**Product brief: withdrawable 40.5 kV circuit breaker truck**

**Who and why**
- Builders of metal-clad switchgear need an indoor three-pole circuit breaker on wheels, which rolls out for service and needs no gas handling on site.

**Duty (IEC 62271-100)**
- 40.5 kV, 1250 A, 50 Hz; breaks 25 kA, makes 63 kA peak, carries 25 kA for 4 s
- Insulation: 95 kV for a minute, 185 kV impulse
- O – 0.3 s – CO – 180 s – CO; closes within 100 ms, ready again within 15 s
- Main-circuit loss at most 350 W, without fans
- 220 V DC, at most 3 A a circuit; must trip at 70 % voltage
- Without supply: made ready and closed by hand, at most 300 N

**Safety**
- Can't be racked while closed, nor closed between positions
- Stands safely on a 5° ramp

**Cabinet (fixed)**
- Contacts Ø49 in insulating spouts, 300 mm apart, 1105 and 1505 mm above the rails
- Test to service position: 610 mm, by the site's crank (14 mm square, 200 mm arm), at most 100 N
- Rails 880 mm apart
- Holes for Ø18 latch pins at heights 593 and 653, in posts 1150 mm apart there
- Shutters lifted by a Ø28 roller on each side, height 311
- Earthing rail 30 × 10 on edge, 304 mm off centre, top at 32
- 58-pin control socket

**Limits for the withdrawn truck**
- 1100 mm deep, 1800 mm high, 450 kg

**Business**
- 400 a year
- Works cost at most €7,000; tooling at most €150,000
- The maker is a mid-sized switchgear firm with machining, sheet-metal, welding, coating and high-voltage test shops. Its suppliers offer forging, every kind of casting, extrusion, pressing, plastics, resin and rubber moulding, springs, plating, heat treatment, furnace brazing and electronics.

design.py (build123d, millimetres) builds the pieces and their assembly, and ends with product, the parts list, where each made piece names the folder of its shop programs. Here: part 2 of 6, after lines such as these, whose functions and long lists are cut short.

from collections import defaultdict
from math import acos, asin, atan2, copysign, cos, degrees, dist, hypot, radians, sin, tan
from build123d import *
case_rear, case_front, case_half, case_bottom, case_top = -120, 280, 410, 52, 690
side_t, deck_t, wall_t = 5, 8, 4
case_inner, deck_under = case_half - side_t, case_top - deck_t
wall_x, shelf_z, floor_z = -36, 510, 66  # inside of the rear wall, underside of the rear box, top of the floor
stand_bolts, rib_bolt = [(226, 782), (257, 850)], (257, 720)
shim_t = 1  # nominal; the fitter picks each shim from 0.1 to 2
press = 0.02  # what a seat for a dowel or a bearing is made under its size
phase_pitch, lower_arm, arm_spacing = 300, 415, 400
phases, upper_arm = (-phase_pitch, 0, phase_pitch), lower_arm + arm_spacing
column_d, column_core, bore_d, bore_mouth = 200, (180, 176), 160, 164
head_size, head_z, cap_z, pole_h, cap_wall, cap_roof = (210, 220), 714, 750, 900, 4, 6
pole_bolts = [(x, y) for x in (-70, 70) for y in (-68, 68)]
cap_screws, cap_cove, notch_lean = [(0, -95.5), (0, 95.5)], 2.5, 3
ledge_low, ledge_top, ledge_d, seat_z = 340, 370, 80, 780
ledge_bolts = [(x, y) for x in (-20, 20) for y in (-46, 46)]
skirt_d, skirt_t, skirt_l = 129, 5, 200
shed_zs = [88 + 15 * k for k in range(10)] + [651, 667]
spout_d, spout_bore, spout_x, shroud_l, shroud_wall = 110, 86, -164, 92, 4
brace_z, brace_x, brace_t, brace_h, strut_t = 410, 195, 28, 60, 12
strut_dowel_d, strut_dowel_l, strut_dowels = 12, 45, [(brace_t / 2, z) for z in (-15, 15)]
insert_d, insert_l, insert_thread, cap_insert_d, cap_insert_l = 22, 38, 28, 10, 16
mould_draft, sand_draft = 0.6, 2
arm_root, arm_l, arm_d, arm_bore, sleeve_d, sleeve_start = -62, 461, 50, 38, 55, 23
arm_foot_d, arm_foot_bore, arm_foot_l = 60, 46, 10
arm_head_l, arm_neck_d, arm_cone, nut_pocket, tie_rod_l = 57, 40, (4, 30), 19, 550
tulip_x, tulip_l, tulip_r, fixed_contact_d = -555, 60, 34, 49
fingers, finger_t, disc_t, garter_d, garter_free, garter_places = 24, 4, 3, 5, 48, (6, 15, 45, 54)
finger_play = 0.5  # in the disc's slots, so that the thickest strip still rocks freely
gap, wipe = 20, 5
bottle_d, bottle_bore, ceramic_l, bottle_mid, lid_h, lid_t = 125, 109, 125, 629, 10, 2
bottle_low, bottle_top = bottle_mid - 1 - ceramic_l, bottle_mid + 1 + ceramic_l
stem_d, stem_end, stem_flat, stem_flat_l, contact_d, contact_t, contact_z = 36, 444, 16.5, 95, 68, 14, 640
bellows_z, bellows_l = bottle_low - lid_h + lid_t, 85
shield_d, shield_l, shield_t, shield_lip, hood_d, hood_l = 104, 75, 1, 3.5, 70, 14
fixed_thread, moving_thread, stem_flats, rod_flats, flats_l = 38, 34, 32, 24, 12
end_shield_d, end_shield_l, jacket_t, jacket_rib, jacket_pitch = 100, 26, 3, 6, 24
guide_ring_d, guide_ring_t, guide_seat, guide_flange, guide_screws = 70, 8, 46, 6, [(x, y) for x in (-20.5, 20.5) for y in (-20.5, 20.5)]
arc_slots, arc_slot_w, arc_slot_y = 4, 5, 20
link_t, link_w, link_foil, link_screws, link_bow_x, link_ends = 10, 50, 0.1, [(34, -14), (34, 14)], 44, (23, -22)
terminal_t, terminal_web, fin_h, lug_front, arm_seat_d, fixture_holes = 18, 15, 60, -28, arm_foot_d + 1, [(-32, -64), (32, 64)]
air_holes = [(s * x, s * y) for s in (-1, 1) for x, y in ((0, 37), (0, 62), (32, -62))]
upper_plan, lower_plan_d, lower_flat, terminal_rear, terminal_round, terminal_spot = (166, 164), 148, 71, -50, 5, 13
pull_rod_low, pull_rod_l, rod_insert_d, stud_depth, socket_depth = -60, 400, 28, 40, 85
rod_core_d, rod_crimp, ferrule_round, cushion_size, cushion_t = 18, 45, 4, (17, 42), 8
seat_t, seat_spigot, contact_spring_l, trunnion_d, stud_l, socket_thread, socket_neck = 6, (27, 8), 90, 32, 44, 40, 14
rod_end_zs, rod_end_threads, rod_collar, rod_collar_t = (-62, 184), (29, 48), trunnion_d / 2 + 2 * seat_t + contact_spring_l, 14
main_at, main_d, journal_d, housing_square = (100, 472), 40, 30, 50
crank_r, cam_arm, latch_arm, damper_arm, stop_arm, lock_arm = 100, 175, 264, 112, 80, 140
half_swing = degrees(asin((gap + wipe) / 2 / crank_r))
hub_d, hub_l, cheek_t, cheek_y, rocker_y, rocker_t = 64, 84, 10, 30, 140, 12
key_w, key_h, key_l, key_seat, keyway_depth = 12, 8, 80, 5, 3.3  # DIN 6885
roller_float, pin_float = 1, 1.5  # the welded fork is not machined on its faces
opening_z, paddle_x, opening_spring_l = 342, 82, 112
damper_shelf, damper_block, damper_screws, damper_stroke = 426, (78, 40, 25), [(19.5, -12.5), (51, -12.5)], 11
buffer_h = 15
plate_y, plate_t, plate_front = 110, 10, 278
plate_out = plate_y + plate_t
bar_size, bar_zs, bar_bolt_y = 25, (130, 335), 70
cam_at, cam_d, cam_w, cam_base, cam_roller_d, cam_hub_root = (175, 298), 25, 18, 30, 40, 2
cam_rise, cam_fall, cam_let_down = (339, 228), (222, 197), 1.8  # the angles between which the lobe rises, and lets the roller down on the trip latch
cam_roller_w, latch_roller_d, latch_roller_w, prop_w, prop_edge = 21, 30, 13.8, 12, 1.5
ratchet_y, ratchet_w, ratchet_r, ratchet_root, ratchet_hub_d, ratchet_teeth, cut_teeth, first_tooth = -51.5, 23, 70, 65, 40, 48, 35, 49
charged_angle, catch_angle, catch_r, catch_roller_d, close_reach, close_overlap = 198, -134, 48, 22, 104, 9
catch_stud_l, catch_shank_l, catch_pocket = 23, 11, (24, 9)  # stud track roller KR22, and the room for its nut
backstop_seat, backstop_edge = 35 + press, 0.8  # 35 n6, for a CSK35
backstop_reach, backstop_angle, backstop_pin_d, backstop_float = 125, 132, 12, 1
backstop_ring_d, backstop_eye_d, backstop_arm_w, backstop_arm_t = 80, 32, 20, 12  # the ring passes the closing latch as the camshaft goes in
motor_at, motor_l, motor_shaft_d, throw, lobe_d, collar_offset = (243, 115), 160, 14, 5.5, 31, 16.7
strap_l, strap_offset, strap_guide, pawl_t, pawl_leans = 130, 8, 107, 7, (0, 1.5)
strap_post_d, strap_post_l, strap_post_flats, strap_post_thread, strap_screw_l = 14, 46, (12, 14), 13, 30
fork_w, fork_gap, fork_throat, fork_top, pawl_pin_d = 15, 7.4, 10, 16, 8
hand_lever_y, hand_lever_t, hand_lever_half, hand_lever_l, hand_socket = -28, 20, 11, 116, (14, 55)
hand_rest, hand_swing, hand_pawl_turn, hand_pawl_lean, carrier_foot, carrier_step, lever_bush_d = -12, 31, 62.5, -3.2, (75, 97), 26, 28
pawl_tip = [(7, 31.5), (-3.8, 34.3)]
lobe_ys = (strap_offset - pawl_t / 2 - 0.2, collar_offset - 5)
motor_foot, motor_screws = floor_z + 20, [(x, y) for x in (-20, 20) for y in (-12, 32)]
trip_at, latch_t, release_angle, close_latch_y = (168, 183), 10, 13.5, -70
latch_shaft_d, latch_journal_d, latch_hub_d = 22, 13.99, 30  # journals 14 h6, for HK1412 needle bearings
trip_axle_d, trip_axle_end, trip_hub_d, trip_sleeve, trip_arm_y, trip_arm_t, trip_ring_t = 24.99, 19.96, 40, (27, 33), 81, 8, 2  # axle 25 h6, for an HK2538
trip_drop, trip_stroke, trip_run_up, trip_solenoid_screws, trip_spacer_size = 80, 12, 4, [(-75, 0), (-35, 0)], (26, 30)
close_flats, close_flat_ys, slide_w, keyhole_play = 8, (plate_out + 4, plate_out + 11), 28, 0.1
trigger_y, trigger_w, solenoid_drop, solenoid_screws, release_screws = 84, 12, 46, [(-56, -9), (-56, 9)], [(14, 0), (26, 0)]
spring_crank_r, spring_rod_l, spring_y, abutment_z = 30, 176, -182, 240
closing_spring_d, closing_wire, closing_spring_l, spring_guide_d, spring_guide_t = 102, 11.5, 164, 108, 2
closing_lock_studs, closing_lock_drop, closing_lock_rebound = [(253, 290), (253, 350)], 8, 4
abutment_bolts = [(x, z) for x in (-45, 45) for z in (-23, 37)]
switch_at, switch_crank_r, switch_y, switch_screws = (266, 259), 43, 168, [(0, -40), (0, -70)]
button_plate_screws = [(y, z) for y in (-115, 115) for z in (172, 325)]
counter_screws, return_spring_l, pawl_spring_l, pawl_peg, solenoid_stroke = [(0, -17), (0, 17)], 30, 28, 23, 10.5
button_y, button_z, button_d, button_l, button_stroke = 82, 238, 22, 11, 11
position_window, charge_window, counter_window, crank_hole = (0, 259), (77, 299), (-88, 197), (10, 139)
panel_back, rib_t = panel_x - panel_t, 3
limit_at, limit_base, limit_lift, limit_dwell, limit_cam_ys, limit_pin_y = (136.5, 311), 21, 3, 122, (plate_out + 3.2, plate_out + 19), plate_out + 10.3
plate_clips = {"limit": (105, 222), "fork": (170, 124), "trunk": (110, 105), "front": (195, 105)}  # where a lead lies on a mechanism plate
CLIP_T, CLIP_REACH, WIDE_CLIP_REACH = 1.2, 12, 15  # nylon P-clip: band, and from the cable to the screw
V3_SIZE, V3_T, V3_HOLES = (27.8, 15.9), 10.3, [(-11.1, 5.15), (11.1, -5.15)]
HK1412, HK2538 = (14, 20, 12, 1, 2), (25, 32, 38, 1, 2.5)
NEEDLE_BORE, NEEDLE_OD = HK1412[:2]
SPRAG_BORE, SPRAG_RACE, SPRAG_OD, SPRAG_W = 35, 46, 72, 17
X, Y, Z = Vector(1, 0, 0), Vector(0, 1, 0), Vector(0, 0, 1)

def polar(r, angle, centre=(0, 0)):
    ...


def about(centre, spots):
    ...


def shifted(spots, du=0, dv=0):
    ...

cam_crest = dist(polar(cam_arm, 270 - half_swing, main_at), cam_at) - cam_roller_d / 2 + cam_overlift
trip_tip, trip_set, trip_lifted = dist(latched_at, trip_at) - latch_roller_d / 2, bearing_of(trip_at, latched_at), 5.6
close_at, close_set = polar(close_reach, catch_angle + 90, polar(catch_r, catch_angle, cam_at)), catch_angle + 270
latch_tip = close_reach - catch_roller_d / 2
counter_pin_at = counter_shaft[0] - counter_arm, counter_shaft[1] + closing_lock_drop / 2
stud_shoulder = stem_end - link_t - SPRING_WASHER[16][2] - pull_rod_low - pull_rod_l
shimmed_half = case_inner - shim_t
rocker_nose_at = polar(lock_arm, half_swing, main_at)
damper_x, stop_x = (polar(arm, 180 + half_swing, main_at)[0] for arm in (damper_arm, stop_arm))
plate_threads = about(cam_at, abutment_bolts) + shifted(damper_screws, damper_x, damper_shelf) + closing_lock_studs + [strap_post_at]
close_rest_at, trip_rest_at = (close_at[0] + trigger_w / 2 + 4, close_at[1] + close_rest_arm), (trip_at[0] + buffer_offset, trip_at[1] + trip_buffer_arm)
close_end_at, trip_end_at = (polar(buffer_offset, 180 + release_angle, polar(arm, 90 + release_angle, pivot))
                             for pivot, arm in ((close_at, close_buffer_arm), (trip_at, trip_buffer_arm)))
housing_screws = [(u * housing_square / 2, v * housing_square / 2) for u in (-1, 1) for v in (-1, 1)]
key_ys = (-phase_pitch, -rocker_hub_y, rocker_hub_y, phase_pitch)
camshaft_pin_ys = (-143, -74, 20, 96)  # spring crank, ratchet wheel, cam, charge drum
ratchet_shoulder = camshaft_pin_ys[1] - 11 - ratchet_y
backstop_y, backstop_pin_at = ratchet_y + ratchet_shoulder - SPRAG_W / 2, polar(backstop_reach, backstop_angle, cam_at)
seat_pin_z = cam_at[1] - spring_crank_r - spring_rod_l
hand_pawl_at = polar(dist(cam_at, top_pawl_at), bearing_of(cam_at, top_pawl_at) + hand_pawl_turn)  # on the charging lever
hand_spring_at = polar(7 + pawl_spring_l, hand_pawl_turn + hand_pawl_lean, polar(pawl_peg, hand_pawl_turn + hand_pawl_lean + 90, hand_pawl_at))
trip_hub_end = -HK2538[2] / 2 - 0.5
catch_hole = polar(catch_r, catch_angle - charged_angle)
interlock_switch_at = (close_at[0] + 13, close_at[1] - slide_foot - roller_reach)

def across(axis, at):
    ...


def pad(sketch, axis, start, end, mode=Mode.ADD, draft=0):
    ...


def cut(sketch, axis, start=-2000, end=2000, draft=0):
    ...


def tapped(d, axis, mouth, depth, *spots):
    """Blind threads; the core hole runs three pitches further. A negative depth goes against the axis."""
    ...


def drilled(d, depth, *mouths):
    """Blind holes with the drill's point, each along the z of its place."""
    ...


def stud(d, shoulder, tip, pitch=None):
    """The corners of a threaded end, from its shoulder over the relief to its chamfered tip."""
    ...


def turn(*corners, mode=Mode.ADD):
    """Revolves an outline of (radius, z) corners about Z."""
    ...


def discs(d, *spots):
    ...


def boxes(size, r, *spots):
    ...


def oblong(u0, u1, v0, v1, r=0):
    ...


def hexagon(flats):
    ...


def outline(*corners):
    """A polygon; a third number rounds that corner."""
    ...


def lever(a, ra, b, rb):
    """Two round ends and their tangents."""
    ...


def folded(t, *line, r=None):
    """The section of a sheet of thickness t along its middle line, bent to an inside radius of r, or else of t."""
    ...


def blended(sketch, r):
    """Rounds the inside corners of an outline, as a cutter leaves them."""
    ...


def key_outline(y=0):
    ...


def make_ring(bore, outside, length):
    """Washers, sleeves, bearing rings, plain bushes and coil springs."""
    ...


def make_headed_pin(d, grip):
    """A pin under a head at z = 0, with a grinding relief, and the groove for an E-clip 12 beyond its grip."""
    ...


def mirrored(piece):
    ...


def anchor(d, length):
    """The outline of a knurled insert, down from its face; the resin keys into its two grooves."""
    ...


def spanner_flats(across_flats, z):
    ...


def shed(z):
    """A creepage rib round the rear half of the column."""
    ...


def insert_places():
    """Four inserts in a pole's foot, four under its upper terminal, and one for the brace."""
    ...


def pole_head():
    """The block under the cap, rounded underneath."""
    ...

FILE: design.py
def make_pole_housing():
    """An inner skirt hangs from the ledge: 750 of creepage from the lower terminal's screws to the deck. Cooling air comes in at the lower spout and leaves at the upper one."""
    inner = [side - 2 * cap_wall - 1 for side in head_size]
    spouts, top = [(0, lower_arm), (0, upper_arm)], pole_h - cap_roof
    r, tip, root = skirt_d / 2, skirt_t / 2, skirt_t / 2 + skirt_l * tan(radians(mould_draft))
    skirt = [(r + root, ledge_low, 4), (r + tip, ledge_low - skirt_l, 2), (r - tip, ledge_low - skirt_l, 2), (r - root, ledge_low, 1)]
    with BuildPart() as part:
        with BuildSketch() as column:
            RectangleRounded(*column_core, 16)
            Circle(column_d / 2)
            fillet([v for v in column.vertices() if abs(hypot(v.X, v.Y) - column_d / 2) < 0.01 and abs(v.Y) > 1], 10)
        extrude(amount=head_z)
        add(pole_head())
        pad(boxes(inner, 10), "Z", cap_z - 1, top, draft=mould_draft)
        fillet(part.edges().group_by(Axis.Z)[-1], cap_cove)
        pad(discs(spout_d, *spouts), "X", spout_x, -60)
        fillet(part.edges(Select.NEW).filter_by_position(Axis.Z, 0, head_z), 5)
        pad(discs(spout_d - 2 * shroud_wall - 0.2, *spouts), "X", spout_x, spout_x - 20, draft=mould_draft)
        loft([across("X", 85) * boxes((56, 68), 6, (0, brace_z)), across("X", brace_x) * boxes((44, 42), 6, (0, brace_z))])
        fillet(part.edges(Select.NEW), 5)
        add([shed(z) for z in shed_zs])
        turn((0, 0), (bore_mouth / 2, 0), (bore_d / 2, ledge_low, 4), *skirt, (ledge_d / 2, ledge_low, 1), (ledge_d / 2, ledge_top, 4), (bore_d / 2, ledge_top),
             (bore_d / 2, stem_end + 10), (bore_mouth / 2, seat_z), (0, seat_z), mode=Mode.SUBTRACT)
        cut(boxes((172, 174), 16), "Z", seat_z, top)
        cut(discs(spout_bore, *spouts), "X", spout_x - 20, -60)
        cut(lever(link_screws[0], 12, link_screws[1], 12), "Z", ledge_top - 12, ledge_top)
        cut(discs(9, *ledge_bolts), "Z", ledge_low, ledge_top)
        room = Solid.revolve((Plane.XZ * outline((0, 0), *anchor(insert_d, insert_l))).face(), 360, Axis.Z)
        add([place * room for place in insert_places()], mode=Mode.SUBTRACT)
        cut(discs(cap_insert_d, *cap_screws), "Z", top - cap_insert_l, top)
    return part.part


def make_pole_insert():
    with BuildPart() as part:
        turn((0, 0), *anchor(insert_d, insert_l))
        tapped(12, "Z", 0, -insert_thread)
    return part.part


def make_cap_insert():
    with BuildPart() as part:
        pad(discs(cap_insert_d) - discs(6), "Z", -cap_insert_l, 0)
    return part.part


def cap_notch():
    """Straddles the upper spout; its flanks lean, so that the mould's halves shut on a taper."""
    r, z = spout_d / 2 + 0.5, upper_arm - cap_z
    return lever((0, z), r, (0, -r), r + (z + r) * sin(radians(notch_lean)))


def make_pole_cap():
    high = pole_h - cap_z
    with BuildPart() as part:
        pad(boxes(head_size, 14), "Z", 0, high, draft=mould_draft)
        fillet(part.edges().group_by(Axis.Z)[-1], 4)
        cut(boxes([side - 2 * cap_wall for side in head_size], 10), "Z", 0, high - cap_roof, draft=mould_draft)
        fillet(part.faces().filter_by(Axis.Z).sort_by(Axis.Z)[-2].edges(), cap_cove)
        cut(cap_notch(), "X", -head_size[0], 0)
        with Locations(*[(x, y, high) for x, y in cap_screws]):
            CounterSinkHole(3.3, 5.7, cap_roof, 90)
    return part.part


def make_nylon_screw():
    with BuildPart() as part:
        turn((0, -16), (3, -16), (3, -2.7), (5.7, 0), (0, 0))
        cut(boxes((12, 1.6), 0), "Z", -1.2, 0)
    return part.part


def make_shroud():
    r, taper = spout_d / 2, shroud_l * tan(radians(mould_draft))
    with BuildPart() as part:
        turn((r - shroud_wall, 0), (r, 0), (r - taper, shroud_l, 2.5), (r - taper - shroud_wall, shroud_l))
    return part.part


def rounded_block(sketch, start, top, r):
    """With the sand's draft, and rounded all round its top."""
    with BuildPart(mode=Mode.PRIVATE) as block:
        pad(sketch, "Z", start, top, draft=sand_draft)
        fillet(block.edges().group_by(Axis.Z)[-1], r)
    return block.part


def terminal_casting(plan, boss, arm_z, stock):
    """A plate with a raised pad and a lug for the arm; all rims are rounded, since they are live. The casting has stock under the plate and on the pad."""
    add(rounded_block(plan, -2, terminal_web, terminal_round))
    add(rounded_block(oblong(arm_root - 4.5, lug_front, -37, 37, 8), -2, arm_z + 38, terminal_round - 0.5))
    fillet(edges(Select.NEW), 4)
    pad(boss, "Z", terminal_web, terminal_t + stock, draft=sand_draft)
    web = faces().filter_by(Axis.Z).sort_by(Axis.Z)[1]
    fillet(web.inner_wires()[0].edges(), 2)


def terminal_rim(casting):
    """The outline along which the faced seat's edge is rounded."""
    height = terminal_round + 2
    return Pos(0, 0, -height) * Sketch(casting.split(across("Z", height)).faces().sort_by(Axis.Z)[:1])


def seated(casting):
    """Faces the casting's seat, and rounds its edge."""
    height = terminal_round + 2
    pad(terminal_rim(casting), "Z", 0, height)
    fillet(edges().group_by(Axis.Z)[0], terminal_round)
    add(casting.split(across("Z", height)))


def arm_seat(arm_z):
    """A spot face centres the arm, and its tie rod screws through the lug."""
    cut(discs(arm_seat_d, (0, arm_z)), "X", -100, arm_root)
    cut(discs(16, (0, arm_z)), "X", arm_root, lug_front)


def upper_terminal_casting(stock=0):
    x, y = (side / 2 for side in upper_plan)
    half = [(x, y, 15), (-x, y, 15), (-x, 52, 10), (terminal_rear, 52, 5)]
    with BuildPart(mode=Mode.PRIVATE) as casting:
        terminal_casting(outline(*half, *[(u, -v, r) for u, v, r in half[::-1]]), discs(40), upper_arm - seat_z, stock)
        add(rounded_block(boxes((44, 11), 5, *[(50, v) for v in (-36, -12, 12, 36)]), terminal_web - 1, fin_h, 3))
        fillet(casting.edges(Select.NEW), 2)
    return casting.solid()


def make_upper_terminal():
    """Carries the interrupter and cools its fixed stem"""
    with BuildPart() as part:
        seated(upper_terminal_casting())
        arm_seat(upper_arm - seat_z)
        cut(discs(20, *pole_bolts), "Z", terminal_spot, terminal_t)
        cut(discs(13.5, *pole_bolts), "Z")
        cut(discs(17), "Z")
        cut(discs(20, *air_holes), "Z")
        cut(discs(9, *fixture_holes), "Z")
    return part.part


def lower_terminal_casting(stock=0):
    plan = (discs(lower_plan_d) & oblong(terminal_rear, lower_flat, -100, 100)).face()
    with BuildPart(mode=Mode.PRIVATE) as casting:
        terminal_casting(Sketch([plan.fillet_2d(10, plan.vertices())]), oblong(14, 58, -28, 28, 5), lower_arm - ledge_top, stock)
    return casting.solid()


def make_lower_terminal():
    """Takes the current from the flexible link to the lower arm"""
    with BuildPart() as part:
        seated(lower_terminal_casting())
        arm_seat(lower_arm - ledge_top)
        cut(discs(42), "Z")
        cut(discs(8, *ledge_bolts), "Z")
        cut(discs(9, *link_screws), "Z")
    return part.part


def link_foils():
    r, x = (stem_end - ledge_top - terminal_t) / 2, link_bow_x
    bow = (discs(2 * r, (x, r)) - discs(2 * (r - link_t), (x, r))) & oblong(x, x + r, 0, 2 * r)
    pad(bow + oblong(link_ends[0], x, 0, link_t) + oblong(link_ends[1], x, 2 * r - link_t, 2 * r), "Y", -link_w / 2, link_w / 2)


def make_flexible_link():
    """A hundred copper foils, welded together under the two clamps and loose in the bow; drawn as the room that they fill"""
    with BuildPart() as part:
        link_foils()
        cut(discs(17), "Z")
        cut(discs(9, *link_screws), "Z", 0, link_t)
    return part.part


def make_link_clamp():
    with BuildPart() as part:
        pad(boxes((20, link_w), 2) - discs(8, *[(0, y) for _, y in link_screws]), "Z", 0, 8)
    return part.part


def make_ceramic():
    with BuildPart() as part:
        pad(discs(bottle_d) - discs(bottle_bore), "Z", 0, ceramic_l)
        chamfer(part.edges().filter_by(GeomType.CIRCLE), 1)
    return part.part


def bottle_lid(hole):
    r = (bottle_d + bottle_bore) / 4
    with BuildPart() as part:
        revolve(Plane.XZ * folded(lid_t, (r, 0), (r, lid_h - lid_t / 2), (hole / 2, lid_h - lid_t / 2), r=2 * lid_t), Axis.Z)
    return part.part


def make_upper_lid():
    return bottle_lid(stem_d + 0.1)


def make_lower_lid():
    return bottle_lid(guide_seat + 0.4)


def make_guide_ring():
    """Brazed under the lower lid; it centres the stem guide and takes its screws."""
    with BuildPart() as part:
        pad(discs(guide_ring_d) - discs(guide_seat) - discs(4, *guide_screws), "Z", -guide_ring_t, 0)
    return part.part


def make_vapour_shield():
    """One of two halves, whose flanges are brazed between the ceramics; the soft copper yields as the joint cools. It stays 16 clear of all that is live."""
    r, z = (shield_d - shield_t) / 2, shield_l - shield_t / 2
    with BuildPart() as part:
        revolve(Plane.XZ * folded(shield_t, (bottle_d / 2 - 1.5, shield_t / 2), (r, shield_t / 2), (r, z), (r - shield_lip, z), r=2.5), Axis.Z)
    return part.part


def make_end_shield():
    """Brazed into each lid; it takes the field off the seal between lid and ceramic."""
    r = (end_shield_d - shield_t) / 2
    with BuildPart() as part:
        revolve(Plane.XZ * folded(shield_t, (33, shield_t / 2), (r, shield_t / 2), (r, end_shield_l), r=4), Axis.Z)
    return part.part


def make_interrupter_jacket():
    """Moulded over the brazed interrupter; its ribs lengthen the creepage over the ceramics."""
    r, length = bottle_d / 2, bottle_top - bottle_low
    wall, rib = r + jacket_t, r + jacket_t + jacket_rib
    ribs = [corner for z in range(18, length, jacket_pitch) for corner in ((wall, z - 3), (rib, z - 1), (rib, z + 1), (wall, z + 3))]
    with BuildPart() as part:
        turn((r, -lid_h), (wall, -lid_h), *ribs, (wall, length + 5, 3), (r - 2.5, length + 5), (r - 2.5, length), (r, length))
    return part.part


def make_bellows_shield():
    r, bore = hood_d / 2, stem_d / 2 + 0.05
    with BuildPart() as part:
        turn((bore, 0), (r - shield_t, 0, 2), (r - shield_t, -hood_l), (r, -hood_l), (r, shield_t, 2 + shield_t), (bore, shield_t))
    return part.part


def make_bellows():
    """The room that its convolutions fill"""
    return make_ring(48, 64, bellows_l)


def make_fixed_stem():
    collar, length = seat_z - bottle_top - lid_h, seat_z - contact_z - contact_t
    with BuildPart() as part:
        turn((0, 0), (24, 0), (24, -collar), (stem_d / 2, -collar), (stem_d / 2, -length), (9.95, -length), (9.95, -length - 4), (0, -length - 4))
        tapped(16, "Z", 0, -fixed_thread)
    return part.part


def make_moving_stem():
    collar, length = bellows_z + bellows_l + 1 - stem_end, contact_z - gap - contact_t - stem_end
    with BuildPart() as part:
        pad(discs(stem_d), "Z", 0, length)
        pad(discs(stem_d + 9), "Z", collar, collar + 4)
        pad(discs(19.9), "Z", length, length + 4)
        tapped(16, "Z", 0, moving_thread)
        cut(oblong(stem_flat, stem_d, -20, 20), "Z", 0, stem_flat_l)  # the guide keys on this flat
        spanner_flats(stem_flats, 0)
    return part.part


def make_contact():
    """Its slots drive the arc round the rim"""
    r = contact_d / 2
    with BuildPart() as part:
        turn((0, 0), (r, 0, 3), (r, contact_t, 3), (10, contact_t), (10, contact_t - 4.2), (0, contact_t - 4.2))
        for k in range(arc_slots):
            cut(Rot(0, 0, 360 * k / arc_slots) * lever((0, arc_slot_y), arc_slot_w / 2, (r, arc_slot_y), arc_slot_w / 2), "Z")
    return part.part


def make_mirrored_contact():
    """Turned over on the moving stem, its petals lie under the fixed contact's"""
    return mirrored(make_contact())


def make_stem_guide():
    """Its flat keeps the moving stem from twisting the bellows. Its resin bears 200 C and does not burn on; the stem may reach 115."""
    with BuildPart() as part:
        turn((0, -guide_flange), (guide_ring_d / 2, -guide_flange), (guide_ring_d / 2, 0), (guide_seat / 2 - 0.05, 0),
             (guide_seat / 2 - 0.05, 10), (22, 12), (22, 40), (0, 40))
        with BuildSketch(Plane.XY.offset(-guide_flange)) as bore:
            Circle(stem_d / 2 + 0.1)
            split(bisect_by=Plane.YZ.offset(stem_flat + 0.15), keep=Keep.BOTTOM)
            fillet(bore.vertices().group_by(Axis.X)[-1], 5.5)
        extrude(amount=guide_flange + 40, mode=Mode.SUBTRACT)
        cut(discs(4.5, *guide_screws), "Z")
    return part.part


def ferrule(depth):
    """The outline of a rod fitting's end, down from the resin's face to the mouth of its bore."""
    return [(rod_insert_d / 2, 0), (rod_insert_d / 2, -depth, ferrule_round), (rod_core_d / 2, -depth)]


def make_rod_core():
    """Glass fibre, crimped into stud and socket: it carries the rod's load, and the resin only sheds it."""
    with BuildPart() as part:
        pad(discs(rod_core_d), "Z", socket_depth - rod_crimp, pull_rod_l - stud_depth + rod_crimp)
    return part.part


def make_pull_rod():
    sheds = [corner for z in range(65, 341, 25) for corner in ((21, z - 6), (38, z - 2), (38, z + 2), (21, z + 6))]
    socket = [(r, -z, *blend) for r, z, *blend in ferrule(socket_depth)[::-1]]
    stud_room = [(r, pull_rod_l + z, *blend) for r, z, *blend in ferrule(stud_depth)]
    with BuildPart() as part:
        turn(*socket, (21, 0), *sheds, (21, pull_rod_l), *stud_room)
    return part.part


def make_rod_stud():
    """Its shoulder clamps the flexible link to the moving stem, over a conical spring washer."""
    with BuildPart() as part:
        turn((0, -stud_depth), (rod_insert_d / 2, -stud_depth, ferrule_round), (rod_insert_d / 2, stud_shoulder), *stud(16, stud_shoulder, stud_shoulder + stud_l), (0, stud_shoulder + stud_l))
        cut(discs(rod_core_d), "Z", -stud_depth, rod_crimp - stud_depth)
        spanner_flats(rod_flats, stud_shoulder - 4 - flats_l)
    return part.part


def make_rod_socket():
    """A spanner holds its neck while the rod end's nut is tightened."""
    with BuildPart() as part:
        turn((0, -socket_neck), (rod_insert_d / 2, -socket_neck), (rod_insert_d / 2, socket_depth, ferrule_round), (0, socket_depth))
        cut(discs(rod_core_d), "Z", socket_depth - rod_crimp, socket_depth)
        tapped(16, "Z", -socket_neck, socket_thread)
        spanner_flats(rod_flats, -socket_neck)
    return part.part


def make_rod_end():
    """Its origin lies on the trunnion's axis; its thread in the pull rod sets the wipe"""
    with BuildPart() as part:
        pad(discs(16), "Z", *rod_end_zs)
        chamfer(part.edges().filter_by(GeomType.CIRCLE), 1.5)
        pad(hexagon(24), "Z", rod_collar, rod_collar + rod_collar_t)
    return part.part


def make_spring_seat(stock=0):
    """Its spigot centres the contact spring."""
    r, top = seat_spigot[0] / 2, seat_t + seat_spigot[1]
    with BuildPart() as part:
        turn((8.1, -stock), (22, -stock), (22, seat_t), (r, seat_t, 0.5), (r, top - 1.5), (r - 1.5, top), (8.1, top))
    return part.part


def make_trunnion_washer(stock=0):
    return make_ring(16.2, 44, seat_t + stock)


def make_rod_cushion():
    """90 Shore A, between two washers; it takes the trunnion's blow as the contacts are pulled apart."""
    return make_ring(*cushion_size, cushion_t)


def make_contact_spring():
    return make_ring(28, 44, contact_spring_l)


def make_contact_arm():
    """Its foot bears on the terminal with a wide ring, so that a fault's side force can't lift the joint."""
    bore, r, foot = arm_bore / 2, arm_d / 2, arm_foot_d / 2
    with BuildPart() as part:
        turn((arm_foot_bore / 2, 0), (foot, 0), (foot, arm_foot_l, 5), (r, sleeve_start - 3, 5), (r, arm_l), (bore, arm_l), (bore, arm_foot_l))
    return part.part


def make_arm_sleeve():
    """Covers the tube and the cone of its head."""
    r, neck, (shoulder, end) = arm_d / 2, arm_neck_d / 2, (arm_l - sleeve_start + z for z in arm_cone)
    with BuildPart() as part:
        turn((r, 0), (sleeve_d / 2, 0), (sleeve_d / 2, shoulder, 30), (neck + 2, end), (neck, end), (r, shoulder))
    return part.part


def make_arm_head():
    """The fingers' heels rock in its groove."""
    r, spigot, groove = fixed_contact_d / 2, arm_bore / 2 - 0.1, arm_root - arm_l - tulip_x + 10
    with BuildPart() as part:
        turn((8.5, -8), (spigot, -8), (spigot, 0), (arm_d / 2, 0), (arm_d / 2, arm_cone[0]), (arm_neck_d / 2, arm_cone[1]), (r, groove - 6),
             (r, groove - 5), (23, groove - 2.2), (23, groove + 2.2), (r, groove + 5), (r, arm_head_l, 3), (18, arm_head_l),
             (18, arm_head_l - nut_pocket), (8.5, arm_head_l - nut_pocket))
    return part.part


def make_tie_rod():
    with BuildPart() as part:
        pad(discs(16), "Z", -tie_rod_l, 0)
    return part.part


def finger_corners():
    """In radius and length about the tulip's axis: the back with four seats for the garter springs, the mouth, the disc's notch and the heel."""
    mouth, mid, seat, notch = fixed_contact_d / 2 - 1, tulip_l / 2, garter_d / 2 + 0.07, disc_t / 2 + 0.15
    back = [corner for z in garter_places for corner in ((tulip_r, z - seat), (tulip_r - seat, z - seat, 2), (tulip_r - seat, z + seat, 2), (tulip_r, z + seat))]
    return [(27, 0, 2), (tulip_r, 0, 2), *back, (tulip_r, tulip_l, 2), (28, tulip_l, 2), (mouth, 48, 6), (mouth, 42, 6), (26, 37, 4),
            (26, mid + notch), (28, mid + notch), (28, mid - notch), (26, mid - notch), (26, 17, 4), (23, 12, 2), (23, 8, 2)]


def make_finger():
    """Its mouth springs open 1 mm over the fixed contact."""
    with BuildPart() as part:
        pad(outline(*finger_corners()), "Y", -finger_t / 2, finger_t / 2)
    return part.part


def make_support_disc():
    with BuildPart() as part:
        with BuildSketch():
            Circle(tulip_r + 2)
            Circle(19, mode=Mode.SUBTRACT)
            with PolarLocations(tulip_r, fingers):
                Rectangle(12, finger_t + finger_play, mode=Mode.SUBTRACT)
        extrude(amount=disc_t / 2, both=True)
    return part.part


def make_garter_spring():
    """The ring that its coils fill"""
    with BuildPart() as part:
        Torus(tulip_r, garter_d / 2)
    return part.part


def make_brace():
    half = case_inner - rib_t - strut_t
    with BuildPart() as part:
        pad(oblong(0, brace_t, -brace_h / 2, brace_h / 2), "Y", -half, half)
        cut(discs(13.5, *[(y, 0) for y in phases]), "X")
        drilled(strut_dowel_d + 0.2, strut_dowel_l - strut_t + 2, *[toward(at_y(spot, s * half), Y * -s) for s in (-1, 1) for spot in strut_dowels])
    return part.part


def make_strut():
    z = case_top + brace_z
    with BuildPart() as part:
        pad(outline((206, 762), (272, 762), (272, 900), (brace_x + brace_t + 2, z + 33, 10), (brace_x - 2, z + 33, 10),
                    (brace_x - 2, z - 30), (203, z - 50)), "Y", -strut_t / 2, strut_t / 2)
        cut(discs(11, *stand_bolts), "Y")
        cut(discs(strut_dowel_d + 0.2, *shifted(strut_dowels, brace_x, z)), "Y")
    return part.part


def make_strut_dowel():
    """Bonded in flush; it insulates, since it lies level with the lower terminals"""
    with BuildPart() as part:
        pad(discs(strut_dowel_d), "Z", -strut_dowel_l, 0)
    return part.part


# Main shaft and its levers


def make_main_shaft():
    shoulder, end = shimmed_half - 18, shimmed_half - 2
    half = [(main_d / 2 - 0.02, shoulder - 1), (main_d / 2 - 1, shoulder), (journal_d / 2 - 0.3, shoulder), (journal_d / 2 - 0.3, shoulder + 2),
            (journal_d / 2 + 0.005, shoulder + 2), (journal_d / 2 + 0.005, end - 1), (journal_d / 2 - 1, end), (0, end)]  # journals 30 k5, for 6006 bearings
    with BuildPart() as part:
        revolve(outline(*half, *[(r, -y) for r, y in half[::-1]]), Axis.Y)
        for y in key_ys:
            cut(key_outline(y), "Z", main_d / 2 - key_seat, main_d)
    return part.part


def make_bearing_housing():
    """Its wide holes let it find the shaft's line before its screws are tightened."""
    seat = (55 - press) / 2
    with BuildPart() as part:
        turn((24, 0), (44, 0), (44, 18), (seat + 0.5, 18), (seat, 17), (seat, 5), (24, 5))
        cut(discs(8, *housing_screws), "Z")
    return part.part


def make_housing_shim():
    with BuildPart() as part:
        pad(discs(88) - discs(48) - discs(8, *housing_screws), "Z", 0, shim_t)
    return part.part


def make_output_hub():
    """Welded to the main shaft at both ends, since the torque of both outer poles passes through it."""
    with BuildPart() as part:
        pad(discs(hub_d) - discs(main_d), "Y", -hub_l / 2, hub_l / 2)
    return part.part


def make_lever_hub():
    with BuildPart() as part:
        add(make_output_hub())
        cut(oblong(-key_w / 2, key_w / 2, 0, main_d / 2 + keyway_depth), "Y")
        cut(discs(8), "Z", 0, hub_d)
    return part.part


def cheek(tail):
    """A crank for one pole, with a tail that hangs down."""
    eye = polar(crank_r, 180 + half_swing)
    pad(blended(lever((0, 0), 44, eye, 27) + tail, 6), "Y", -cheek_t / 2, cheek_t / 2)
    cut(discs(hub_d + 0.2), "Y")
    cut(discs(trunnion_d, eye), "Y")


def make_crank_cheek():
    x, z = paddle_x + 8 - main_at[0], opening_z - main_at[1] - 30
    with BuildPart() as part:
        cheek(outline((x, 0), (x, z), (x + 20, z, 6), (38, 0)))
    return part.part


def make_output_cheek():
    roller, catch = polar(cam_arm, 270 + half_swing), polar(latch_arm, 270 + half_swing)
    with BuildPart() as part:
        cheek(lever((0, 0), 40, catch, 15))
        cut(discs(17, roller), "Y")
        cut(discs(14, catch), "Y")
    return part.part


def make_paddle():
    with BuildPart() as part:
        pad(boxes((2 * cheek_y + cheek_t + 12, 60), 4) - discs(9), "X", 0, 8)
    return part.part


def make_rocker():
    heel, tail, nose = polar(stop_arm, 180 + half_swing), polar(damper_arm, 180 + half_swing), polar(lock_arm, half_swing)
    with BuildPart() as part:
        pad(blended(discs(84) + lever((0, 0), 16, heel, main_at[1] + heel[1] - damper_shelf - buffer_h) + lever((0, 0), 12, tail, 12) + lever((0, 0), 22, nose, 12), 8), "Y", -rocker_t / 2, rocker_t / 2)
        cut(discs(hub_d + 0.2), "Y")
        cut(discs(8 - press, nose), "Y")
    return part.part


def make_trunnion():
    with BuildPart() as part:
        pad(discs(trunnion_d + 0.06), "Y", -cheek_y - cheek_t / 2 - 1, cheek_y + cheek_t / 2 + 1)
        chamfer(part.edges().filter_by(GeomType.CIRCLE), 1)
        cut(discs(21), "Z")
    return part.part


def make_cam_roller_pin():
    return make_headed_pin(17, 2 * cheek_y + cheek_t + pin_float)


def make_latch_roller_pin():
    return make_headed_pin(14, 2 * cheek_y + cheek_t + pin_float)


def make_cam_roller_spacer():
    return make_ring(17.1, 24, cheek_y - (cheek_t + cam_roller_w + roller_float) / 2)


def make_latch_roller_spacer():
    return make_ring(14.1, 24, cheek_y - (cheek_t + latch_roller_w + roller_float) / 2)


def make_spring_cup():
    with BuildPart() as part:
        turn((4, 0), (26, 0), (26, 3), (18, 3), (18, 12), (16, 14), (4, 14))
    return part.part


def make_opening_spring():
    return make_ring(38, 50, opening_spring_l)


def make_damper_block():
    """Screwed to a mechanism plate under a rocker's tail, so that the opening blow stays within the mechanism's frame."""
    with BuildPart() as part:
        pad(oblong(-16, damper_block[0] - 16, -damper_block[1] / 2, damper_block[1] / 2), "Z", -damper_block[2], 0)
        cut(discs(20) + discs(8, (stop_x - damper_x, 0)), "Z")  # M20 x 1.5 and M8
        cut(discs(11, *damper_screws), "Y")
    return part.part


def make_damper_body():
    with BuildPart() as part:
        pad(discs(17), "Z", -79, 0)
        pad(discs(20), "Z", -71, -3)
        cut(boxes((20, 10), 0, (0, -12.4), (0, 12.4)), "Z", -79, -73)
        cut(discs(6.5), "Z", -27.1, 0)
    return part.part


def make_damper_rod():
    with BuildPart() as part:
        pad(discs(6.3), "Z", -12.6, 15.5)
        pad(discs(15), "Z", 15.5, 22.5)
        chamfer(part.edges().group_by(Axis.Z)[-1], 2.1)
    return part.part


def make_thin_nut(d, flats):
    with BuildPart() as part:
        pad(hexagon(flats) - discs(d), "Z", 0, 6)
    return part.part


def make_rubber_stop():
    with BuildPart() as part:
        pad(discs(30), "Z", 0, buffer_h)
        pad(discs(8), "Z", -20, 0)
    return part.part

# Spring mechanism


def make_mechanism_plate():
    with BuildPart() as part:
        pad(outline((wall_x, floor_z + 10), (wall_x + 10, floor_z), (plate_front, floor_z), (plate_front, 345, 10), (150, 515, 30),
                    (50, 515, 30), (wall_x, 395, 10)), "Y", -plate_t / 2, plate_t / 2)
        cut(oblong(0, 80, 92, 370, 20) + oblong(-12, 80, 150, 315, 10) + oblong(0, 140, 125, 205, 15), "Y")
        cut(outline((112, 362, 10), (232, 362, 10), (180, 432, 10), (112, 412, 10)), "Y")
        cut(discs(44, main_at), "Y")
        cut(discs(28, cam_at), "Y")
        cut(discs(NEEDLE_OD - press, trip_at, close_at), "Y")
        cut(discs(16, motor_at), "Y")
        cut(discs(11, *[(wall_x + bar_size / 2, z) for z in bar_zs]), "Y")
        cut(discs(9, *[(motor_at[0] + u, floor_z + 10) for u in (-18, 18)]), "Y")
        cut(discs(10, *plate_threads), "Y")
        cut(discs(8, switch_at), "Y")
        cut(discs(backstop_pin_d - press, backstop_pin_at), "Y")
        cut(lever(*shifted([counter_pin_at], 0, closing_lock_rebound), 5, *shifted([counter_pin_at], 0, -closing_lock_drop), 5), "Y")
        cut(discs(8 - press, close_rest_at, close_end_at, trip_rest_at, trip_end_at), "Y")
        cut(discs(5, *about(switch_at, switch_screws)), "Y")
        for (x, z), screws, drop in ((trip_at, trip_solenoid_screws, trip_drop), (close_at, solenoid_screws, solenoid_drop)):
            cut(discs(7.5, *shifted(screws, x, z - drop)) + discs(4.5, *shifted(release_screws, x, z - solenoid_drop)), "Y")
        cut(discs(4, *shifted([plate_clips["limit"]], CLIP_REACH), *shifted([plate_clips["fork"]], 0, CLIP_REACH),
                  *shifted([plate_clips["trunk"], plate_clips["front"]], 0, -CLIP_REACH)), "Y")
        cut(discs(3, *about(limit_at, [(v, -u) for u, v in V3_HOLES]), *about(interlock_switch_at, [(-u, v) for u, v in V3_HOLES])), "Y")
        tapped(5, "X", plate_front, -11, *[(0, z) for y, z in button_plate_screws if y > 0])
    return part.part


def make_frame_bar():
    with BuildPart() as part:
        pad(boxes((bar_size, bar_size), 0), "Y", -plate_y, plate_y)
        for s in (-1, 1):
            tapped(10, "Y", s * plate_y, -s * 20)
        cut(discs(10, (-bar_bolt_y, 0), (bar_bolt_y, 0)), "X")
    return part.part


def make_motor_bar():
    with BuildPart() as part:
        pad(oblong(-30, 30, 0, motor_foot - floor_z), "Y", -plate_y, plate_y)
        for s in (-1, 1):
            tapped(8, "Y", s * plate_y, -s * 20, (-18, 10), (18, 10))
        cut(discs(10, (0, -bar_bolt_y), (0, bar_bolt_y)), "Z")
        cut(discs(6.6, *motor_screws), "Z")
        cut(discs(11, *motor_screws), "Z", 0, 8)
    return part.part


def make_motor_case():
    """Worm gear motor with a freewheeling input for the hand crank; the origin lies on the output axis."""
    foot, stub = motor_foot - motor_at[1], (crank_hole[0], crank_hole[1] - motor_at[1])
    with BuildPart() as part:
        pad(oblong(-35, 30, foot, 45, 6), "Y", -25, 45)
        pad(discs(64, (10, 10)), "X", -motor_l, -35)
        cut(discs(motor_shaft_d + 0.1), "Y", -25, 20)
        cut(discs(14.1, stub), "X", 10, 30)
        cut(discs(6, *motor_screws), "Z", foot, foot + 12)
    return part.part


def make_motor_shaft():
    with BuildPart() as part:
        pad(discs(motor_shaft_d - 0.03), "Y", -plate_out - 2, 20)
        cut(discs(5, (ratchet_y - collar_offset, 0), (ratchet_y + collar_offset, 0)), "X")
    return part.part


def make_crank_stub():
    with BuildPart() as part:
        pad(discs(14), "X", 10, 32)
        pad(hexagon(12), "X", 32, 48)
    return part.part


def make_eccentric():
    inner, outer = lobe_ys
    with BuildPart() as part:
        pad(discs(18.9), "Y", -outer - 10, outer + 10)
        pad(discs(44), "Y", -inner, inner)
        for s in (-1, 1):
            pad(discs(lobe_d - 0.06, (0, s * throw)), "Y", s * inner, s * outer)
        cut(discs(motor_shaft_d), "Y")
        cut(discs(5, (-collar_offset, 0), (collar_offset, 0)), "X")
    return part.part


def make_pawl_collar():
    with BuildPart() as part:
        pad(discs(40) - discs(19), "Y", -5, 5)
        cut(discs(5), "X")
    return part.part


def make_eccentric_strap():
    low, high = (0, strap_guide - throw - 1), (0, strap_guide + throw + 1)
    with BuildPart() as part:
        pad(blended(discs(lobe_d + 12) + lever((0, 0), 9, (0, strap_l), 9) + lever(low, 12, high, 12), 10), "Y", -pawl_t / 2, pawl_t / 2)
        cut(discs(lobe_d), "Y")
        cut(lever(low, 4.05, high, 4.05), "Y")
        cut(discs(pawl_pin_d, (0, strap_l)), "Y")
    return part.part


def make_strap_post():
    """Carries the straps' shoulder screw close to them"""
    with BuildPart() as part:
        turn((0, strap_post_l), (strap_post_d / 2, strap_post_l), (strap_post_d / 2, 0), *stud(10, 0, -plate_t), (0, -plate_t))
        spanner_flats(*strap_post_flats)
        tapped(6, "Z", strap_post_l, -strap_post_thread)
    return part.part


def pawl_blank(stock):
    heel, toe = shifted(pawl_tip, 0, stock)
    pad(blended(discs(2 * pawl_pin_d) + outline((-4, 0), (7, 0), heel, (*toe, 0.3), (0.6, 23)), 3.5), "Y", -fork_w / 2, fork_w / 2)
    cut(discs(pawl_pin_d), "Y")
    cut(discs(4, (0, pawl_peg)), "X")


def make_pawl():
    """Its foot forks the strap, so that tip, pin and strap push in one plane; its neck is set back on the side of the charging lever."""
    with BuildPart() as part:
        pawl_blank(0)
        cut(oblong(-fork_gap / 2, fork_gap / 2, -fork_top, fork_throat), "X")
        cut(oblong(pawl_t / 2, fork_w, fork_top, 3 * fork_top, 1), "X")
    return part.part


def make_pawl_pin():
    """Pressed into one cheek of the fork, and a close fit in the other."""
    r, cheek_end, tip = pawl_pin_d / 2, (fork_gap - fork_w) / 2 + 0.2, 0.4 - fork_w
    with BuildPart() as part:
        turn((0, tip), (r - 0.4, tip), (r - 0.02, tip + 0.4), (r - 0.02, cheek_end), (r + 0.02, cheek_end + 0.3), (r + 0.02, 0), (0, 0))
    return part.part


def make_charging_lever():
    """Swings on the camshaft. A loose bar goes into its socket through the fascia, and its pawl works the ratchet wheel while the motor's pawls hold."""
    x, z = hand_lever_l, hand_lever_half
    with BuildPart() as part:
        pad(blended(discs(46) + outline((0, -z), (x - 4.2, -z), (x, 1.2 - z), (x, z), (0, z)) + oblong(*carrier_foot, 0, carrier_step, 3), 8), "Y", -hand_lever_t / 2, hand_lever_t / 2)
        cut(discs(lever_bush_d), "Y")
        drilled(*hand_socket, toward((hand_lever_l, 0, 0), -X))
    return part.part


def make_pawl_carrier():
    """Its foot is welded to the ear of the charging lever, outside the teeth; it carries the pawl and seats its spring."""
    (x, z), way = hand_pawl_at, hand_pawl_turn + hand_pawl_lean
    high, low = polar(7, way + 90, hand_spring_at), polar(9, way - 90, hand_spring_at)
    arm = outline(*[(u, hand_lever_half) for u in carrier_foot], (*polar(8, way, low), 3), polar(8, way, high), high, (*low, 4), (x + 7, z), (x - 1, z))
    with BuildPart() as part:
        pad(blended(arm + discs(18, hand_pawl_at), 4), "Y", -pawl_t / 2, hand_lever_y - hand_lever_t / 2 - ratchet_y - strap_offset)
        cut(oblong(pawl_t / 2, hand_lever_t, carrier_step, 100), "X")
        cut(discs(pawl_pin_d, hand_pawl_at), "Y")
        extrude(toward(at_y(hand_spring_at, 0), at_y(polar(1, way), 0)) * discs(4), 12, mode=Mode.SUBTRACT)
    return part.part


def make_lever_spacer():
    return make_ring(cam_d + 0.2, 35, -cam_w / 2 - hand_lever_y - hand_lever_t / 2 - 0.2)


def make_pawl_spring():
    return make_ring(5.6, 7, pawl_spring_l)


def make_camshaft():
    with BuildPart() as part:
        pad(discs(cam_d - 0.04), "Y", spring_y + 7, limit_cam_ys[1])
        chamfer(part.edges().filter_by(GeomType.CIRCLE), 1)
        cut(discs(cam_d) - discs(23.9), "Y", plate_out + 1.7, plate_out + 3)
        cut(discs(8, *[(y, 0) for y in camshaft_pin_ys]), "X")
        cut(discs(5, (0, limit_pin_y)), "Z")
    return part.part


def make_cam():
    """The lobe's flank is the path of the roller's centre, less the roller. It flattens as the contact springs load, and past the crest it lets the roller down on the trip latch."""
    roller, lift, rise, fall = cam_roller_d / 2, cam_crest - cam_base, cam_rise[0] - cam_rise[1], cam_fall[0] - cam_fall[1]
    touch = lambda r, angle, slope: polar(-roller, angle + degrees(atan2(slope, r + roller)), polar(r + roller, angle))
    flank = [touch(cam_base + lift * sin(radians(90 * u ** 1.05)), cam_rise[0] - rise * u, lift * cos(radians(90 * u ** 1.05)) * 90 * 1.05 * u ** 0.05 / rise)
             for u in (k / 14 for k in range(15))]
    ramp = [touch(cam_crest - cam_let_down * u ** 1.2, cam_fall[0] - fall * u, -cam_let_down * 1.2 * u ** 0.2 / radians(fall)) for u in (k / 4 for k in range(5))]
    heel = polar(cam_base, 180 + degrees(asin(-ramp[-1][1] / cam_base)))
    with BuildPart() as part:
        with BuildSketch(Plane.XZ):
            with BuildLine():
                Spline(*flank)
                RadiusArc(flank[-1], ramp[0], cam_crest)
                Spline(*ramp)
                Line(ramp[-1], heel)
                ThreePointArc(heel, (0, cam_base), flank[0])
            make_face()
            fillet(vertices().sort_by_distance(heel)[0], 8.5)
            fillet(vertices().sort_by_distance(ramp[-1])[0], 1)
        extrude(amount=cam_w / 2, both=True)
        pad(discs(40), "Y", 0, camshaft_pin_ys[2] + 11)
        fillet(part.edges().sort_by_distance((0, cam_w / 2, 20))[0], cam_hub_root)
        cut(discs(cam_d), "Y")
        cut(discs(8, (camshaft_pin_ys[2], 0)), "X")
    return part.part


def ratchet_wheel_casting(stock):
    """The motor's pawls idle on the toothless sector once the spring is charged."""
    pitch = 360 / ratchet_teeth
    faces = [first_tooth - pitch * k for k in range(cut_teeth)]
    teeth = [polar(ratchet_root, first_tooth + pitch)] + [polar(r, angle) for angle in faces for r in (ratchet_r, ratchet_root)]
    side, hub = ratchet_w / 2 + stock, ratchet_hub_d / 2 + stock
    with BuildPart(mode=Mode.PRIVATE) as casting:
        with BuildSketch(Plane.XZ):
            with BuildLine():
                Polyline(*teeth)
                ThreePointArc(teeth[-1], (0, ratchet_root), teeth[0])
            make_face()
            fillet([vertices().sort_by_distance(root)[0] for root in teeth[2::2]], 0.5)
        extrude(amount=side, both=True)
        pad(discs(2 * hub), "Y", ratchet_shoulder - stock, 0)
        pad(discs(backstop_seat + 2 * stock), "Y", ratchet_shoulder - SPRAG_W - stock, 0)
        fillet(casting.edges().sort_by_distance((0, -side, hub))[0], 1 + stock)
        fillet(casting.edges().sort_by_distance((0, ratchet_shoulder - stock, backstop_seat / 2))[0], backstop_edge + stock)
    return casting.part


def make_ratchet_wheel():
    pin_y = camshaft_pin_ys[1] - ratchet_y
    with BuildPart() as part:
        add(ratchet_wheel_casting(0))
        chamfer(part.edges().sort_by(Axis.Y)[0], backstop_edge)
        cut(discs(cam_d), "Y")
        cut(discs(10, catch_hole), "Y")  # 10 H7, for the stud of a KR22
        cut(discs(catch_pocket[0], catch_hole), "Y", ratchet_w / 2 - catch_pocket[1], ratchet_w / 2)
        cut(discs(8, (pin_y, 0)), "X")
    return part.part


def make_backstop_arm():
    """Holds the backstop's outer ring against turning. Its slot floats on a dowel, so that the bushes alone carry the camshaft"""
    half, shank = backstop_pin_d / 2 + 0.15, oblong(0, backstop_reach, -backstop_arm_w / 2, backstop_arm_w / 2)
    with BuildPart() as part:
        pad(blended(discs(backstop_ring_d) + shank + discs(backstop_eye_d, (backstop_reach, 0)), 20), "Y", -backstop_arm_t / 2, backstop_arm_t / 2)
        cut(discs(SPRAG_OD - press), "Y")  # 72 N6, for a CSK35
        cut(lever((backstop_reach - backstop_float, 0), half, (backstop_reach + backstop_float, 0), half), "Y")
    return part.part


def make_catch_roller():
    with BuildPart() as part:
        pad(discs(10), "Z", -catch_stud_l, -catch_shank_l)
        pad(discs(9.98), "Z", -catch_shank_l, 0)
        pad(discs(17.5), "Z", 0, 13.2)
        pad(discs(catch_roller_d), "Z", 0.6, 12.6)
        cut(hexagon(5), "Z", 9, 13.2)
    return part.part


def make_charge_drum():
    """Its flag stands behind the window when the spring is charged."""
    flag = discs(88) & outline((0, 0), polar(70, -charged_angle - 35), polar(70, -charged_angle + 35))
    with BuildPart() as part:
        pad(blended(discs(40) + flag, 7), "Y", -12, 12)
        pad(discs(40), "Y", 12, plate_y - 1 - charge_window[0])
        cut(discs(cam_d), "Y")
        cut(discs(8, (camshaft_pin_ys[3] - charge_window[0], 0)), "X")
    return part.part


def make_limit_cam():
    """Its lobe works both limit switches as the spring passes dead centre, and holds them until the auxiliary switch has cut the closing coil."""
    crest, top = 180 - charged_angle, limit_base + limit_lift
    lobe = discs(2 * top) & outline((0, 0), polar(limit_base - 1, crest + 14), polar(top, crest + 2), *[polar(top + 6, crest - angle) for angle in range(20, limit_dwell, 30)],
                                    polar(top, crest - limit_dwell), polar(limit_base - 1, crest - limit_dwell - 16))
    with BuildPart() as part:
        pad(blended(discs(2 * limit_base) + lobe, 3.5), "Y", *limit_cam_ys)
        cut(discs(cam_d), "Y")
        cut(discs(5, (0, limit_pin_y)), "Z")
    return part.part


def make_spring_crank():
    web = spring_y + 7
    with BuildPart() as part:
        pad(lever((0, 0), 22, (0, -spring_crank_r), 16), "Y", 0, 20)
        pad(discs(40), "Y", 20, -plate_out - 1.7 - web)
        cut(discs(cam_d), "Y")
        cut(discs(16, (0, -spring_crank_r)), "Y", 0, 20)
        cut(discs(8, (camshaft_pin_ys[0] - web, 0)), "X")
    return part.part


def make_crank_pin():
    with BuildPart() as part:
        turn((0, -20), (7.5, -20), (8.02, -19), (8.02, 0), (8.97, 0), (8.97, 13.5), (12, 13.5), (12, 17), (0, 17))
    return part.part


def make_spring_rod():
    with BuildPart() as part:
        pad(blended(discs(32) + oblong(-8, 8, -spring_rod_l, 0) + discs(24, (0, -spring_rod_l)), 10), "Y", -6, 6)
        cut(discs(20), "Y")
        cut(discs(14, (0, -spring_rod_l)), "Y")
    return part.part


def make_closing_seat():
    r = spring_guide_d / 2 - spring_guide_t - 0.3
    with BuildPart() as part:
        turn((0, -8), (r - 1, -8), (r, -7), (r, 0), (20, 0), (20, 30), (0, 30))
        cut(oblong(-6.25, 6.25, 2, 30), "X")
        cut(discs(12 - press, (0, seat_pin_z - abutment_z + closing_spring_l)), "Y")
    return part.part


def make_closing_spring():
    return make_ring(closing_spring_d - 2 * closing_wire, closing_spring_d, closing_spring_l)


def make_abutment():
    """The origin lies on the camshaft's axis, in the face of the mechanism plate."""
    y, z = spring_y + plate_out, abutment_z - cam_at[1] + 4
    with BuildPart() as part:
        pad(folded(8, (-4, 54), (-4, z), (y - spring_guide_d / 2 - 6, z), r=12), "X", -62, 62)
        cut(discs(44), "Y")
        cut(discs(11, *abutment_bolts), "Y")
        cut(boxes((62, 16), 4, (0, y)), "Z")
    return part.part


def make_spring_guide():
    return make_ring(spring_guide_d - 2 * spring_guide_t, spring_guide_d, closing_spring_l + 8)


def latch_outline(tip, hub, overlap, edge=0):
    """A prop whose hardened tip is an arc about its pivot, so that the roller's load doesn't turn it; it lets go after overlap, at a corner that edge rounds."""
    prop = (oblong(0, tip + 1, -overlap, prop_w / 2) & discs(2 * tip)).face()
    if edge:
        prop = prop.fillet_2d(edge, [prop.vertices().sort_by_distance((tip, -overlap, 0))[0]])
    return blended(discs(hub) + prop, 6)


def trigger_outline():
    """The button pushes its top, the solenoid its foot."""
    return blended(discs(latch_hub_d) + oblong(-trigger_w / 2, trigger_w / 2, -solenoid_drop - 8, button_z + 7 - trip_at[1], 3), 4)


def make_latch():
    with BuildPart() as part:
        pad(latch_outline(latch_tip, latch_hub_d, close_overlap), "Y", -latch_t / 2, latch_t / 2)
        cut(discs(latch_shaft_d), "Y")
        cut(discs(5), "Z")
    return part.part


def make_trigger():
    with BuildPart() as part:
        pad(trigger_outline(), "Y", -trigger_w / 2, trigger_w / 2)
        cut(discs(latch_shaft_d), "Y")
        cut(discs(5), "X")
        tapped(4, "X", trigger_w / 2, -7.5, (0, -solenoid_drop))
    return part.part


def trip_lever_casting(stock, edge=0):
    hub, sleeve, x, foot = trip_hub_d / 2, trip_sleeve[1] / 2, trigger_w / 2, -trip_drop - 7
    top, shoulder, end = button_z + 7 - trip_at[1], 2 - trip_hub_end, plate_y - 0.4
    arms = outline((x, top, 3), (-x, top, 3), (-x, foot, 2), (0, foot, 2), (x, -solenoid_drop - 8))
    pad(Rot(0, 0, trip_set) * latch_outline(trip_tip + stock, trip_hub_d + 2, prop_w / 2, edge), "Y", -latch_t / 2, latch_t / 2)
    revolve(outline((0, trip_hub_end - stock), (hub, trip_hub_end - stock), (hub, shoulder), (sleeve, shoulder + 6), (sleeve, end), (0, end)), Axis.Y)
    pad(blended(discs(trip_sleeve[1] + 2) + arms, 4), "Y", trip_arm_y - trip_arm_t / 2, trip_arm_y + trip_arm_t / 2)


def make_trip_lever():
    """Latch and trigger are one piece, so that no pin lies between a trip command and the opening.
    Its needle bearing lies right under the prop, where the loaded axle has no slope; the sleeve runs clear of the axle.
    """
    with BuildPart() as part:
        trip_lever_casting(0, prop_edge)
        cut(discs(trip_sleeve[0]), "Y")
        cut(discs(HK2538[1] - press), "Y", trip_hub_end, HK2538[2] / 2)
        tapped(4, "X", trigger_w / 2, -7.5, (trip_arm_y, -solenoid_drop))
    return part.part


def latch_shaft(d, journal, end):
    """Its shoulders locate it between the plates."""
    r, j, shoulder = d / 2, journal / 2, plate_y - 0.2
    half = [(r, shoulder - 0.3), (r - 0.3, shoulder), (j - 0.3, shoulder), (j - 0.3, shoulder + 1.5), (j, shoulder + 1.5), (j, end - 1), (j - 1, end), (0, end)]
    revolve(outline(*half, *[(u, -y) for u, y in half[::-1]]), Axis.Y)


def make_trip_shaft():
    """It stands still, and is the raceway of the trip lever's needles."""
    with BuildPart() as part:
        latch_shaft(trip_axle_d, trip_axle_end, plate_out + 1)
    return part.part


def make_trip_spacer():
    return make_ring(*trip_spacer_size, plate_y + trip_hub_end - trip_ring_t - 0.3)


def make_close_shaft():
    """Keyholes hold it by its flats: the interlock slide's while the truck is racked, the closing lock's while the breaker is closed."""
    with BuildPart() as part:
        latch_shaft(latch_shaft_d - 0.04, latch_journal_d, close_flat_ys[1])
        cut(discs(5, (-trigger_y, 0)), "X")
        extrude(Location((0, close_latch_y, 0), (0, -close_set, 0)) * discs(5), latch_shaft_d, both=True, mode=Mode.SUBTRACT)
        for s in (-1, 1):
            cut(discs(latch_shaft_d) - boxes((close_flats, latch_shaft_d + 2), 0), "Y", *[s * y for y in close_flat_ys])
    return part.part


def keyhole_slot(travel):
    """The slot that takes the close shaft's flats, with a lead-in from the keyhole's eye."""
    half, way = (close_flats + keyhole_play) / 2, copysign(1, travel)
    side = [(half + 0.5, 0), (half + 0.5, 5.5 * way), (half, 7.2 * way), (half, travel + 8 * way, 1)]
    return Pos(close_at) * outline(*side, *[(-u, *rest) for u, *rest in side[::-1]])


def make_closing_lock():
    """It hangs on the left rocker's pin. Once the breaker is closed it drops over the close shaft's flats, so that the spring can't be fired idle.
    Each opening lifts it, and its pin steps the counter.
    """
    (x, z), (pin_x, pin_z), (rear, front) = close_at, rocker_nose_at, (closing_lock_studs[0][0] + s * slide_w / 2 for s in (-1, 1))
    hook = [(pin_x - 10, pin_z + 18, 4), (pin_x - 10, pin_z + 4), (pin_x + 8, pin_z + 4, 3), (pin_x + 8, pin_z - 45, 6), (rear, pin_z - 60, 6)]
    eye = NEEDLE_BORE / 2 + 0.3
    with BuildPart() as part:
        pad(outline((x - 16, z - 20, 6), (front, z - 20, 14), (front, pin_z + 18, 14), *hook, (rear, z + 26, 6), (x - 16, z + 26, 6)), "Y", -side_t, 0)
        cut(lever(close_at, eye, (x, z - closing_lock_rebound), eye) + keyhole_slot(closing_lock_drop), "Y")
        cut(discs(4, counter_pin_at), "Y")
        for u, v in closing_lock_studs:
            cut(lever((u, v + closing_lock_drop - 0.1), 6.1, (u, v - closing_lock_rebound + 0.1), 6.1), "Y")
    return part.part
